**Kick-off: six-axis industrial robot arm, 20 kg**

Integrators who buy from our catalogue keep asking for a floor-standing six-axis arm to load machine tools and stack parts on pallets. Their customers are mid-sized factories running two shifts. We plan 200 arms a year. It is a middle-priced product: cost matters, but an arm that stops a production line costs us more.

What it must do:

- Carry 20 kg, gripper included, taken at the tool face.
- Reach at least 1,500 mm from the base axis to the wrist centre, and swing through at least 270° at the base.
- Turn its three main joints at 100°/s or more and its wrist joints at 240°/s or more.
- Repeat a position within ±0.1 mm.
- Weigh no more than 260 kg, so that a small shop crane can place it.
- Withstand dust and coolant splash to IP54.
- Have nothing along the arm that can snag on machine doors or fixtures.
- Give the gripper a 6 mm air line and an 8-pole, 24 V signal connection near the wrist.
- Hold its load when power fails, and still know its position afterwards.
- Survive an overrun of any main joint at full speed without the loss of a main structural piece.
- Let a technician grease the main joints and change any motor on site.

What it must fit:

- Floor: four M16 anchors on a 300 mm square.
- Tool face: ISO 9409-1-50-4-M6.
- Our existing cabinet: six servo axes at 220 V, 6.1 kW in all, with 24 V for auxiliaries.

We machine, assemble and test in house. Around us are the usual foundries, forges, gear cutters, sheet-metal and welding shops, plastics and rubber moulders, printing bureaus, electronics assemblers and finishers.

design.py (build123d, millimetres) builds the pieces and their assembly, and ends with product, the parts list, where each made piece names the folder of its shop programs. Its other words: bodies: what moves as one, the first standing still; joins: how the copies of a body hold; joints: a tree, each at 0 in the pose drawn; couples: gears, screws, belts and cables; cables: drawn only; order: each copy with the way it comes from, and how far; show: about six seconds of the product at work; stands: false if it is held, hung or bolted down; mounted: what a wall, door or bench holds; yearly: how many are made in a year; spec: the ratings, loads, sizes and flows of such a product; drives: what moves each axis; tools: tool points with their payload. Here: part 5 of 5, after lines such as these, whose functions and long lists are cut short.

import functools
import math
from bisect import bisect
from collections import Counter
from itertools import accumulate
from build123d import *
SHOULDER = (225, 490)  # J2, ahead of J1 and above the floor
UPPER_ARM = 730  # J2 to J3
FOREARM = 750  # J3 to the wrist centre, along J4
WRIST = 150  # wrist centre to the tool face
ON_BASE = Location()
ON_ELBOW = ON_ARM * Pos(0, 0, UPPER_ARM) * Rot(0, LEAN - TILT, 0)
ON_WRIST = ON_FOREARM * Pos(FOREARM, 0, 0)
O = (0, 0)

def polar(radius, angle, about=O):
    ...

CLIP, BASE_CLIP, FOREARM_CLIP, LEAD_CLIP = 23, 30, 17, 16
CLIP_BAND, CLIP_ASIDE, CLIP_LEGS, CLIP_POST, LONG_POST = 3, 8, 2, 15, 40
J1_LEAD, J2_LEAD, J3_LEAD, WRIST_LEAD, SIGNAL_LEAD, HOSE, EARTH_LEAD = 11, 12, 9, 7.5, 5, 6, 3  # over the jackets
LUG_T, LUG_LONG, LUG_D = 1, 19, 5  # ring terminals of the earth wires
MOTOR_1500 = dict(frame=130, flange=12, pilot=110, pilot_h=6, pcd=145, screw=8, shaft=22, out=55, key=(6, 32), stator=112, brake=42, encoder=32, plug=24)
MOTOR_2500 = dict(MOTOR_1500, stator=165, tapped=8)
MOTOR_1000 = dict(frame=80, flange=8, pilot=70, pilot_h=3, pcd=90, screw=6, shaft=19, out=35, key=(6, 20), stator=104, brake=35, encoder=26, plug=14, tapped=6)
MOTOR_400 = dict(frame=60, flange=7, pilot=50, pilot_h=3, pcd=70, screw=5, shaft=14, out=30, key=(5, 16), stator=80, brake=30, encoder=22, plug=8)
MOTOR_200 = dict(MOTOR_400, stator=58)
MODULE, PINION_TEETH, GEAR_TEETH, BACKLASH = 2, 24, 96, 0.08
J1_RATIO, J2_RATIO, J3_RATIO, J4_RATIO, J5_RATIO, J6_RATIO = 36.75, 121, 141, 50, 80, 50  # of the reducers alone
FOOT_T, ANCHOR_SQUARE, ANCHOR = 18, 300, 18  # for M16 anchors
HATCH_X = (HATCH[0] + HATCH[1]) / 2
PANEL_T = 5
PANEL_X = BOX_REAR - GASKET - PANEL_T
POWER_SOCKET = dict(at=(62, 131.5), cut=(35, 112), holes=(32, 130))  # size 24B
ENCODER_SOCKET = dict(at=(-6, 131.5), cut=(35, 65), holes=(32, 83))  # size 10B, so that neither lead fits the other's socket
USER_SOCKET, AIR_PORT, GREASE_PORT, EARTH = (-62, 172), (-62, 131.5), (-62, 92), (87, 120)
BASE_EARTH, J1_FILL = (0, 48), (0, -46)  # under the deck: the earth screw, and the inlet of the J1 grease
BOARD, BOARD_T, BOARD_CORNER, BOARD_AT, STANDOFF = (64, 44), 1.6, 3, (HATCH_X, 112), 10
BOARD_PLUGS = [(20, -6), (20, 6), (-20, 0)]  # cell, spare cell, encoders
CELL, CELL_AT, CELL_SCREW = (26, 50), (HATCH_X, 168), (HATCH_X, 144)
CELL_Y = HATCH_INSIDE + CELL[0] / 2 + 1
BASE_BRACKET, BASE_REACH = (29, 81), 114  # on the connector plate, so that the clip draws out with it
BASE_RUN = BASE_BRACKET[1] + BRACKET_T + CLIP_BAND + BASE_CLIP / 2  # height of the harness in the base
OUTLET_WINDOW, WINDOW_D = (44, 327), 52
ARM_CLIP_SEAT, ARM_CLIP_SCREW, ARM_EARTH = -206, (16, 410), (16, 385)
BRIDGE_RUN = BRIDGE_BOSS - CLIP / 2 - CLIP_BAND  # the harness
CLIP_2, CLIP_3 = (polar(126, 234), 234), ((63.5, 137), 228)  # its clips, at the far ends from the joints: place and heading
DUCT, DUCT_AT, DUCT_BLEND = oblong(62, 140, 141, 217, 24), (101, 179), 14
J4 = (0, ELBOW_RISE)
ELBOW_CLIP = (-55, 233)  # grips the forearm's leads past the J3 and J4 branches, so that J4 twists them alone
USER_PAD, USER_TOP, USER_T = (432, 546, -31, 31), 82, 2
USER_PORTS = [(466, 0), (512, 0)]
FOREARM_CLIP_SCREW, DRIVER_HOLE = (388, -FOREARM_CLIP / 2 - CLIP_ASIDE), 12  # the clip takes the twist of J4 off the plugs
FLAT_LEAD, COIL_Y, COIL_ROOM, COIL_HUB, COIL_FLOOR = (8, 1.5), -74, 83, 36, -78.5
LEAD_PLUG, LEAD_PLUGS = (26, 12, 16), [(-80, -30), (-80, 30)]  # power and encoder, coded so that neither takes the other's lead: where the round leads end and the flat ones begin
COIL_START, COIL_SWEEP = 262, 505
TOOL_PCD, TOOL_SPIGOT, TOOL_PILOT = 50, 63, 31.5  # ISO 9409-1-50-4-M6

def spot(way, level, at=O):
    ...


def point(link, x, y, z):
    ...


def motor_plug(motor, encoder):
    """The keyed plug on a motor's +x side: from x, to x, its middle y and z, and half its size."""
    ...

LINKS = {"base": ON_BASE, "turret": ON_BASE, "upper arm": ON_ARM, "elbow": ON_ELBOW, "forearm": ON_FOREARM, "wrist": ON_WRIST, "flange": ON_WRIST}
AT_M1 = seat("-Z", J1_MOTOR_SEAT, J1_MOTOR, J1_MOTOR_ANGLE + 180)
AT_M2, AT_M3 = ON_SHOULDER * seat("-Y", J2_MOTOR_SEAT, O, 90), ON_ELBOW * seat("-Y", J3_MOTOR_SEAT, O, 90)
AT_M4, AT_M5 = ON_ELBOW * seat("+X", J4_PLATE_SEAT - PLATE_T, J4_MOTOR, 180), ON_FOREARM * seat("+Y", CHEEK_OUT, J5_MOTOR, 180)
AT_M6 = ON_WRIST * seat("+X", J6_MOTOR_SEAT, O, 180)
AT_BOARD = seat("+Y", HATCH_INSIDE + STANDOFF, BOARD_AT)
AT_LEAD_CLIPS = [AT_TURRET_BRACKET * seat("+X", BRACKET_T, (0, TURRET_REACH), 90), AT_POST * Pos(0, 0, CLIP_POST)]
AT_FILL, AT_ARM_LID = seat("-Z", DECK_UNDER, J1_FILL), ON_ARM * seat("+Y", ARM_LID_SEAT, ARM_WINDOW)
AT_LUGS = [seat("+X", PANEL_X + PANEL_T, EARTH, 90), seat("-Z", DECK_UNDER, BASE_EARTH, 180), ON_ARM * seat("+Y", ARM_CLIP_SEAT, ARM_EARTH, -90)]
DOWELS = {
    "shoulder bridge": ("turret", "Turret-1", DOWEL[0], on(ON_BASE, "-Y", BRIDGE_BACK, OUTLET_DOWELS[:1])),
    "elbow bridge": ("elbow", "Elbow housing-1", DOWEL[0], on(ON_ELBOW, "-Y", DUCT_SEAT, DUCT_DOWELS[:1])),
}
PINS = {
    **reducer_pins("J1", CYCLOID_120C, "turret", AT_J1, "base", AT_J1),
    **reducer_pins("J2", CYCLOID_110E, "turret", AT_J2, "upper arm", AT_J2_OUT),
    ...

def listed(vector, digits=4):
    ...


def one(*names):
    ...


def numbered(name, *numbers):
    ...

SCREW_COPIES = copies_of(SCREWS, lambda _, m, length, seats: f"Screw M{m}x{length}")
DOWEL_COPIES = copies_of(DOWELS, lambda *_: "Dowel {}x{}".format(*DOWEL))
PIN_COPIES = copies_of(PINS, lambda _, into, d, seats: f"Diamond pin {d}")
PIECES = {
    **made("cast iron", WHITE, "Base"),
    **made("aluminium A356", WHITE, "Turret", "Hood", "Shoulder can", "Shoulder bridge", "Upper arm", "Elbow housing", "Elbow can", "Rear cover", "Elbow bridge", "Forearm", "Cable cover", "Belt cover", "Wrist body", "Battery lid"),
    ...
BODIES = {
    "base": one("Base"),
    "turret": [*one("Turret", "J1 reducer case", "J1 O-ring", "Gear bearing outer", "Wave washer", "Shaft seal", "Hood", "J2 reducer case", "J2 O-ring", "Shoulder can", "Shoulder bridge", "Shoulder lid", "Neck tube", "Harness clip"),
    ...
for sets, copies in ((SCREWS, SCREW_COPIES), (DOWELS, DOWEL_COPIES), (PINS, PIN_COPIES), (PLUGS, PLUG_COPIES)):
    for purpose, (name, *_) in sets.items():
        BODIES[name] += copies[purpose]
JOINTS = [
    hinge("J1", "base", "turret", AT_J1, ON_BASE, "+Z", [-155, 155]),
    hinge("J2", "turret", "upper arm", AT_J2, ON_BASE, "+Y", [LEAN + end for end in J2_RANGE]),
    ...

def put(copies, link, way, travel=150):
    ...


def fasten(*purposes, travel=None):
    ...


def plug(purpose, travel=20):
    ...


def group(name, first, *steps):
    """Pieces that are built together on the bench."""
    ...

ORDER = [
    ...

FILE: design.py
    group("connector plate", "Connector plate-1", put(one("Power socket", "Encoder socket", "User socket", "Air union", "Grease union"), ON_BASE, "-X", 40), *fasten("sockets"),
          put("Earth lug-1", ON_BASE, "+X", 30), *fasten("plate earth"), put(numbered("Panel nut", 1, 2, 3), ON_BASE, "+X", 30),
          put("Base bracket-1", ON_BASE, "+X", 30), *fasten("base bracket"), put("Base clip-1", ON_BASE, "+Z", 40), *fasten("base clip")),
    put("Panel gasket-1", ON_BASE, "-X", 20), put("@connector plate", ON_BASE, "-X", 160), *fasten("connector plate"),
    group("cell", "Backup cell-1", put("Cell clip-1", ON_BASE, "+X", 40)),
    group("battery lid", "Battery lid-1", put(numbered("Standoff", 1, 2, 3, 4), ON_BASE, "+Y", 20), put("Battery board-1", ON_BASE, "+Y", 20), *fasten("board"), put("@cell", ON_BASE, "+Y", 40), *fasten("cell clip")),
    put("Lid gasket-1", ON_BASE, "-Y", 70), put("@battery lid", ON_BASE, "-Y", 100), *fasten("battery lid"),
    put("Floor plate-1", ON_BASE, "-Z", 30), *fasten("floor plate"),
    # the hood and one of its screws pass round the arm's rear stop; with the arm leant forward they go straight down
    group("hood", "Hood-1", *plug("hood")), {"put": ["@hood"], "path": [[0, 0, 60], [-14, 0, 0], [0, 0, 120]]}, {"put": [SCREW_COPIES["hood"][2]], "path": [[0, 0, 40], [25, -25, 0]]},
    put(SCREW_COPIES["hood"][:2] + SCREW_COPIES["hood"][3:], ON_BASE, "+Z", 300), put("Shoulder can-1", ON_BASE, "+Y"), *fasten("shoulder can"), put("Elbow can-1", ON_BASE, "+Y"), *fasten("elbow can"),
    put("Rear cover-1", ON_ELBOW, "-X"), *fasten("rear cover"), put(one("Shoulder lid", "Elbow lid"), ON_BASE, "-Y", 20), *fasten("shoulder lid", "elbow lid"),
    put("@user plate", ON_ELBOW, "+Z", 40), *fasten("user plate"), put("Cable cover-1", ON_BASE, "-Y", 60), *fasten("cable cover", "cable cover ties", travel=60), put("Belt cover-1", ON_BASE, "+Y", 60), *fasten("belt cover", travel=60),
]


def in_bridge(far, angle, about=O):
    return spot("Y", BRIDGE_RUN, polar(far, angle, about))


# The harness's way from the base to the forearm: body, corner, bend radius of the bundle.
# It is clipped on both sides of J1 to J4, with each joint at the middle of its range; it bows in each half of the upper arm, and loops behind J4.
# Free length between clips, and twist each way: J1 450 mm, 345 degrees a metre; J2 580 mm and J3 535 mm, 180; J4 630 mm, 290. The cables are rated for 360.
ARM_X, ARM_RUN, AXIS_BEND = ARM_CLIP_SCREW[0] - CLIP / 2 - CLIP_ASIDE, ARM_CLIP_SEAT + CLIP / 2 + CLIP_BAND, 44
BASE_Y, HAIRPIN, HAIRPIN_TOP, J4_LOOP = BASE_BRACKET[0] - BASE_CLIP / 2 - CLIP_ASIDE, 40, 455, 32
TRUNK = [(name, point(LINKS[name], *p), r) for name, p, r in [
    ("base", (PANEL_X + PANEL_T + BASE_REACH, BASE_Y, BASE_RUN), 0), ("base", (-150, BASE_Y, BASE_RUN), 100), ("base", (0, 0, BASE_RUN), AXIS_BEND),
    ("turret", (0, 0, HAIRPIN_TOP), HAIRPIN), ("turret", (-4, -2 * HAIRPIN, HAIRPIN_TOP), HAIRPIN), ("turret", (-4, -2 * HAIRPIN, 337), HAIRPIN),
    ("turret", (OUTLET_WINDOW[0], -200, 334), 60), ("turret", (OUTLET_WINDOW[0], -278, OUTLET_WINDOW[1]), 40),
    ("turret", in_bridge(152, CLIP_2[1], SHOULDER), 60), ("turret", in_bridge(100, CLIP_2[1], SHOULDER), 200), ("turret", (SHOULDER[0], BRIDGE_RUN - 10, SHOULDER[1]), AXIS_BEND),
    ("upper arm", (0, -206, 0), AXIS_BEND), ("upper arm", (0, ARM_RUN, 110), 150), ("upper arm", (45, ARM_RUN, 230), 120), ("upper arm", (ARM_X, ARM_RUN, 340), 120),
    ("upper arm", (ARM_X, ARM_RUN, 460), 120), ("upper arm", (-42, ARM_RUN, 555), 90), ("upper arm", (0, -186, 650), 100), ("upper arm", (0, -204, UPPER_ARM), AXIS_BEND),
    ("elbow", (0, BRIDGE_RUN - 10, 0), AXIS_BEND), ("elbow", in_bridge(32, CLIP_3[1], CLIP_3[0]), 80), ("elbow", (DUCT_AT[0], BRIDGE_RUN, DUCT_AT[1]), 40), ("elbow", (DUCT_AT[0], -160, DUCT_AT[1]), 100),
    ("elbow", (DUCT_AT[0], ELBOW_CLIP[0], 194), J4_LOOP), ("elbow", (DUCT_AT[0], ELBOW_CLIP[0], 271), J4_LOOP), ("elbow", (-28, -56, 254), J4_LOOP), ("elbow", (-28, *J4), J4_LOOP),
    ("forearm", (300, 0, 0), 0), ("forearm", (FOREARM_CLIP_SCREW[0], 0, 0), 0)]]
IN_BASE, IN_ARM, IN_ELBOW, IN_FOREARM = 2, 12, 22, 27  # the last corner before leads branch off
REPACKED = (IN_BASE, IN_ELBOW + 1)  # from these corners on, the leads that go further lie closed up for the next size of clip
LEAD_BEND = 3.2  # least radius, in diameters


def cable(d, finish, start, slots, leaves_after, end):
    """A cable from its socket, along the bundle in its slot of each stretch, then on its own. start, end: lists of (body, corner)."""
    across, path = [Vector(0, 1, 0), Vector(0, 0, 1)], [(name, p, LEAD_BEND * d) for name, p in start]
    path.append((TRUNK[0][0], TRUNK[0][1] + Vector(-6 - LEAD_BEND * d / 2, *slots[0]), LEAD_BEND * d))
    for k in range(1, leaves_after + 1):
        (_, before, _), (name, p, r), (_, after, _) = TRUNK[k - 1:k + 2]
        a, b, (u, v) = (p - before).normalized(), (after - p).normalized(), slots[bisect(REPACKED, k)]
        offset, inward = across[0] * u + across[1] * v, b - a * a.dot(b)
        path.append((name, p + offset - a * (offset.dot(b) / (1 + a.dot(b))), r and r - offset.dot(inward.normalized())))
        across = [way - (a + b) * (way.dot(b) / (1 + a.dot(b))) for way in across]
    for name, p in end:  # a number carries the cable on in its slot, so far past the last corner
        path.append((name, path[-1][1] + b * p if isinstance(p, (int, float)) else p, LEAD_BEND * d))
    return laid(d, finish, path)


def laid(d, finish, path):
    through = [[path[0][0], listed(path[0][1], 1), listed((path[1][1] - path[0][1]).normalized())]]
    for (_, before, _), (name, p, r), (_, after, _) in zip(path, path[1:], path[2:]):
        a, b = (p - before).normalized(), (after - p).normalized()
        half = math.radians(a.get_angle(b)) / 2
        middle = [(p + (b - a).normalized() * (r / math.cos(half) - r), (a + b).normalized())] if half > 0.3 else []
        for q, way in [(p - a * (r * math.tan(half)), a), *middle, (p + b * (r * math.tan(half)), b)] if half > 0.03 else [(p, a)]:
            if (q - Vector(through[-1][1])).dot(way) > 2:
                through.append([name, listed(q, 1), listed(way)])
    return {"d": d, "finish": finish, "through": through + [[path[-1][0], listed(path[-1][1], 1), listed((path[-1][1] - path[-2][1]).normalized())]]}


def loose(d, finish, path):
    """A lead that runs on its own."""
    return laid(d, finish, [(name, p, LEAD_BEND * d) for name, p in path])


def via(name, *points):
    return [(name, p if isinstance(p, (int, float)) else point(LINKS[name], *p)) for p in points]


def from_panel(at, dy=0, dz=0, run=22, deep=18):
    return via("base", (PANEL_X + deep, at[0] + dy, at[1] + dz), (PANEL_X + deep + run, at[0] + dy, at[1] + dz))


def through_clip(at, slot, before, after):
    """Along a lead clip on the turret, at a place in its eye."""
    return [("turret", point(at, x, LEAD_CLIP / 2 + CLIP_ASIDE + slot[0], LEAD_CLIP / 2 + CLIP_BAND + slot[1])) for x in (before, after)]


def into_plug(name, at, motor, encoder, d, run, straight=False):
    """The last stretch to a motor's plug: straight in, or along the motor from its flange."""
    _, x, y, z, half = motor_plug(motor, encoder)
    if straight:
        return [(name, point(at, x + run, y, z)), (name, point(at, x, y, z))]
    x = max(x - d / 2 - 1.5, (motor["frame"] + d + 1) / 2)
    return [(name, point(at, x, y, z + half + run)), (name, point(at, x, y, z + half))]


def into_case(at):
    """The last stretch of a round J6 lead, under the cable cover to its plug."""
    return via("forearm", *[(FOREARM + at[0] - LEAD_PLUG[0] / 2 - run, COIL_Y, at[1]) for run in (90, 0)])


def clock_spring(finish, encoder, before, after):
    """A flat J6 lead from its plug, 1.6 turns round the spool and through the clamp to the motor. The encoder's lies inside the other.
    Its 290 mm make 2 turns on the hub and 1.2 against the case, which leaves J5 140 degrees each way. before, after: its corners ahead of the coil and in the spool."""
    (d, x), inside, steps = (FLAT_LEAD[1], LEAD_PLUGS[encoder][0] + LEAD_PLUG[0] / 2), 1.8 * encoder, 12
    path = [("forearm", p, LEAD_BEND * d) for p in ((x, LEAD_PLUGS[encoder][1]), *before)]
    for k in range(steps):
        r, angle = COIL_HUB / 2 + 3 + 18 * (1 - k / steps) ** 1.5 - inside, COIL_START + COIL_SWEEP * k / (steps - 1)
        path.append(("forearm" if k < steps / 2 else "wrist", polar(r / math.cos(math.radians(COIL_SWEEP / (steps - 1) / 2)), angle), 0.8 * r))
    path = [(name, point(ON_WRIST, u, COIL_Y, v), r) for name, (u, v), r in path]
    return laid(d, finish, path + [(name, p, LEAD_BEND * d) for name, p in via("wrist", *after) + into_plug("wrist", AT_M6, MOTOR_200, encoder, d, 20, True)])


def into_lug(name, at):
    return [(name, point(at, LUG_LONG + run, 0, LUG_D / 2 + 0.2)) for run in (13, 0)]

# Supply: the cabinet (220 V, 6.1 kW; not part of the arm) holds the fuses, the six drives, the 24 V brake supply and the stop relay, which cuts the drives and drops the brakes.
# Power socket: to each motor three phases at 220 V with earth, and 24 V for its brake (0.3 to 0.9 A), in one screened orange cable. Every core has a pole of its own:
#   40 A poles: J1 8.5 A (25 peak) on 1.5 mm2, J2 13.5 A (30 peak) on 2.5 mm2, J3 5.5 A (16 peak) on 1 mm2.
#   16 A poles: J4 and J5 2.8 A (8.4 peak) and J6 1.6 A (4.8 peak) on 0.5 mm2. 10 A poles: the six brakes.
#   Each motor earths the link that it is bolted to; the connector plate, the base and the upper arm have a wire and a screw of their own.
# Encoder socket: to each encoder 5 V (0.1 A), serial data and the 3.6 V backup (0.1 mA), in one green cable. The backup comes from the cell through the fused battery board.
# User socket (24 V, 2 A) and air union (7 bar): straight to the plate on the forearm.
# Every lead unplugs at its motor or socket. The six in the forearm draw back through the cable sleeve when a new J4 belt goes on; the notches then give J4 to J6 their zeros again.
# The backup leads have two cores, and the bundle wears a braided sleeve through the three tubes; each lead is drawn as one plain cable
POWER, SIGNAL, POWER_AT, SIGNAL_AT = "orange rubber", "green rubber", POWER_SOCKET["at"], ENCODER_SOCKET["at"]
CABLES = [
    cable(J1_LEAD, POWER, from_panel(POWER_AT, 5, -13, 53), [(9.5, -0.8), (17, 0)], IN_BASE, [*via("turret", 192), *through_clip(AT_LEAD_CLIPS[0], (1.5, 2), -6, -5), *into_plug("turret", AT_M1, MOTOR_1500, False, J1_LEAD, 4)[1:]]),
    cable(SIGNAL_LEAD, SIGNAL, from_panel(SIGNAL_AT, 13, -4, 21), [(10.5, 6.9), (12.5, 10.5)], IN_BASE, [*via("turret", 184, (-29, 31, 377)), *through_clip(AT_LEAD_CLIPS[0], (-3.3, -4.4), 3, 8), *into_plug("turret", AT_M1, MOTOR_1500, True, SIGNAL_LEAD, 5)]),
    cable(J2_LEAD, POWER, from_panel(POWER_AT, -4, -41, 38), [(1, -9), (1.5, -17.5)], IN_BASE, [*via("turret", 253, (136, -14, 359)), *through_clip(AT_LEAD_CLIPS[1], (0, -2.2), 17, -79), *into_plug("turret", AT_M2, MOTOR_2500, False, J2_LEAD, 132)]),
    cable(SIGNAL_LEAD, SIGNAL, from_panel(SIGNAL_AT, 2, -26, 35) + via("base", (-212, 30, 105)), [(9.2, -8.6), (11.5, -11)], IN_BASE, [*via("turret", 223, (145, 16, 392)), *through_clip(AT_LEAD_CLIPS[1], (0, 5.7), -3, -107), *into_plug("turret", AT_M2, MOTOR_2500, True, SIGNAL_LEAD, 178)]),
    cable(J3_LEAD, POWER, from_panel(POWER_AT, -11, 26, 18), [(-3.3, 10), (-1.3, 6.9)], IN_ELBOW, [*via("elbow", 13, (121, -55, 154), (103, -16, 71), (40, 39, 46)), *into_plug("elbow", AT_M3, MOTOR_1000, False, J3_LEAD, 20)]),
    cable(SIGNAL_LEAD, SIGNAL, from_panel(SIGNAL_AT, 2, -4, 25), [(-10, 7.6), (-7.6, 4.9)], IN_ELBOW, [*via("elbow", 51, (75, -23, 100), (53, 14, 56)), *into_plug("elbow", AT_M3, MOTOR_1000, True, SIGNAL_LEAD, 61)]),
    cable(WRIST_LEAD, POWER, from_panel(POWER_AT, -12, -27, 6), [(-8.6, -7.3), (-3, -7.2)], IN_ELBOW, [*via("elbow", 12, (78, -111, 190), (88, -79, 159)), *into_plug("elbow", AT_M4, MOTOR_400, False, WRIST_LEAD, 24)]),
    cable(SIGNAL_LEAD, SIGNAL, from_panel(SIGNAL_AT, -4, -11, 46), [(-12.1, 3), (-9, 0.5)], IN_ELBOW, [*via("elbow", 8, (77, -83, 167)), *into_plug("elbow", AT_M4, MOTOR_400, True, SIGNAL_LEAD, 10)]),
    cable(WRIST_LEAD, POWER, from_panel(POWER_AT, -12, -20, 34), [(1.4, 3.4), (7.3, -2.7), (4.4, -1.8)], IN_FOREARM, [*via("forearm", 151), *into_plug("forearm", AT_M5, MOTOR_400, False, WRIST_LEAD, 4, True)]),
    cable(SIGNAL_LEAD, SIGNAL, from_panel(SIGNAL_AT, 7, -7, 9), [(-4.8, 3.5), (1.4, -0.9), (-1.5, -0.3)], IN_FOREARM, [*via("forearm", 117, (477, -20, 18), (538, -44, 1)), *into_plug("forearm", AT_M5, MOTOR_400, True, SIGNAL_LEAD, 4, True)]),
    cable(WRIST_LEAD, POWER, from_panel(POWER_AT, -9, 34, 48), [(5.2, 10), (6.3, 4.5), (1.1, 4.7)], IN_FOREARM, via("forearm", 102, (438, 17, -3), (481, -15, -22), (540, -53, -27)) + into_case(LEAD_PLUGS[0])),
    cable(SIGNAL_LEAD, SIGNAL, from_panel(SIGNAL_AT, -10, -28, 24), [(-12.3, -2.4), (-8.1, -4), (-5.6, -2.3)], IN_FOREARM, via("forearm", 114, (494, -42, 20)) + into_case(LEAD_PLUGS[1])),
    cable(SIGNAL_LEAD, "grey rubber", from_panel(USER_SOCKET, run=9, deep=14) + via("base", (-214, -13, 109)), [(-8.2, 0), (-4.2, -0.8), (-5, 3.3)], IN_FOREARM, via("forearm", 101, (*USER_PORTS[0], 62), (*USER_PORTS[0], USER_TOP + USER_T - 14))),
    cable(HOSE, "blue plastic", from_panel(AIR_PORT, run=9, deep=14) + via("base", (-218, -9, 111)), [(-3.1, -1.5), (3.4, -7.8), (-1.2, -5.4)], IN_FOREARM, via("forearm", 153, (*USER_PORTS[1], 62), (*USER_PORTS[1], USER_TOP + USER_T - 14))),
    # across J5
    clock_spring(POWER, False, [(-21, -31)], [(5, COIL_Y, 21), (-8, COIL_Y, 9), (11, -62, -1)]),
    clock_spring(SIGNAL, True, [(-58, 30), (-58, -28.7), (-20, -28.7)], [(5, COIL_Y, 19), (-6, COIL_Y, 5)]),
    # grease from the connector plate to the underside of the J1 reducer
    loose(HOSE, "white plastic", from_panel(GREASE_PORT, run=40, deep=14) + via("base", (-150, J1_FILL[1], GREASE_PORT[1]), (*J1_FILL, GREASE_PORT[1]), point(AT_FILL, 0, 0, 4))),
    # backup cell to board, board to the encoder socket
    loose(2.5, "red rubber", via("base", (CELL_AT[0] + CELL[1] / 2, CELL_Y, CELL_AT[1]), (HATCH_X + 34, CELL_Y, CELL_AT[1]), (HATCH_X + 34, -90, 150), (HATCH_X + 20, -88, 118), point(AT_BOARD, *BOARD_PLUGS[0], BOARD_T))),
    loose(4, "black rubber", via("base", point(AT_BOARD, *BOARD_PLUGS[2], BOARD_T), (HATCH_X - 20, -85, BOARD_AT[1]), (-235, -80, 190), (-240, -14, 190), (-240, -14, 155), (PANEL_X + 18, -14, 155))),
    # earth to the connector plate, the base and the upper arm
    loose(EARTH_LEAD, "yellow rubber", from_panel(POWER_AT, 8, 48) + via("base", (-240, EARTH[0], 164)) + into_lug("base", AT_LUGS[0])),
    loose(EARTH_LEAD, "yellow rubber", from_panel(POWER_AT, -10, 8, 8) + via("base", (-215, 51, 141), (-65, BASE_EARTH[1], 146)) + into_lug("base", AT_LUGS[1])),
    cable(EARTH_LEAD, "yellow rubber", from_panel(POWER_AT, -14, 36, 9), [(1.4, 13.5), (4.1, 9.2)], IN_ARM, via("upper arm", 66, (47, -203, 224), (20, -203, 337)) + into_lug("upper arm", AT_LUGS[2])),
]


def drive(joint, motor, number, rated, peak, speed):
    return {"joint": joint, "by": [f"{motor} stator-{number}", f"{motor} rotor-{number}"], "rated": rated, "peak": peak, "speed": speed, "brake": True}


def geared(follows, joint, ratio, first):
    return {"follows": follows, "drive": joint, "ratio": ratio, "between": one(f"{joint} {first}", f"{joint} reducer output"), "unit": True}


product = {
    "name": "Six-axis industrial robot arm, 20 kg",
    "yearly": 200,
    "pieces": PIECES,
    "bodies": BODIES,
    "joins": [
        ["Cable tube-1", "Base-1", "press"], ["Neck tube-1", "Shoulder bridge-1", "press"], ["Neck tube-2", "Elbow bridge-1", "press"],
        ["Shaft seal-1", "Turret-1", "press"], ["Shaft seal-2", "Shoulder hub cover-1", "press"], ["Shaft seal-3", "Elbow hub cover-1", "press"],
        ["Gear bearing inner-1", "Centre gear-1", "press"], ["Stop pin-1", "Base-1", "press"],
        ["Wrist bearing inner-1", "Trunnion-1", "press"], ["Wrist bearing outer-1", "Forearm-1", "glue"], ["Lead clamp-1", "Trunnion-1", "press"], ["Lead spool-1", "Trunnion-1", "press"],
        *[[copy, sets[purpose][1], "press"] for sets, copies in ((DOWELS, DOWEL_COPIES), (PINS, PIN_COPIES)) for purpose in sets for copy in copies[purpose]],
        ["Cell clip-1", "Backup cell-1", "clamp"],
    ],
    "joints": JOINTS,
    "couples": [
        geared("J1 input", "J1", -J1_RATIO, "reducer input"),
        {"follows": "J1 rotor", "drive": "J1 input", "ratio": -GEAR_TEETH / PINION_TEETH, "between": one("Pinion", "Centre gear")},
        geared("J2 rotor", "J2", J2_RATIO, "reducer input"),
        geared("J3 rotor", "J3", -J3_RATIO, "reducer input"),
        geared("J4 input", "J4", -J4_RATIO, "wave generator"),
        {"follows": "J4 rotor", "drive": "J4 input", "between": one("J4 motor pulley", "J4 pulley"), "belt": "J4 belt-1"},
        geared("J5 input", "J5", -J5_RATIO, "wave generator"),
        {"follows": "J5 rotor", "drive": "J5 input", "between": one("J5 motor pulley", "J5 pulley"), "belt": "J5 belt-1"},
        geared("J6 rotor", "J6", -J6_RATIO, "wave generator"),
    ],
    # At the joint: motor torque x ratio x efficiency (0.85 cycloidal, 0.7 strain wave), or the reducer's own limit if that is lower.
    "drives": [
        drive("J1", "J1 motor", 1, 880, 2640, 122),
        drive("J2", "J2 motor", 1, 1078, 2690, 163),
        drive("J3", "J3 motor", 1, 380, 1020, 136),
        drive("J4", "Wrist motor", 1, 72, 216, 273),
        drive("J5", "Wrist motor", 2, 63, 137, 300),
        drive("J6", "J6 motor", 1, 22, 66, 375),
    ],
    "tools": [{"on": "Tool flange-1", "at": listed(point(ON_WRIST, WRIST, 0, 0)), "payload_kg": 20}],
    "cables": CABLES,
    "order": ORDER,
    "show": [
        {"move": {"J1": -45, "J2": 55, "J3": 10, "J5": 40}, "seconds": 1.4},
        {"move": {"J2": 25, "J3": -15, "J5": 94, "J6": 90}, "seconds": 0.9},
        {"move": {"J1": 110, "J4": 90, "J5": 60, "J6": -180}, "seconds": 1.6},
        {"move": {"J2": 62, "J3": -5, "J4": 0, "J5": 47, "J6": 180}, "seconds": 1.2},
        {"move": {"J1": 0, "J2": 0, "J3": 0, "J5": 0, "J6": 0}, "seconds": 1.4},
    ],
    "stands": False,
    "mounted": one("Base"),
    # IP54: every cover closes on a flat face with a gasket or liquid sealant, and every joint has a lip seal or a sealed bearing.
    "spec": {"grams": 230000, "volts": 220, "watts": 6100, "ip": 54, "mates": [["Tool flange-1", f"PCD {TOOL_PCD}"], ["Tool flange-1", "M6"], ["Base-1", f"holes {ANCHOR_SQUARE}"]]},
}
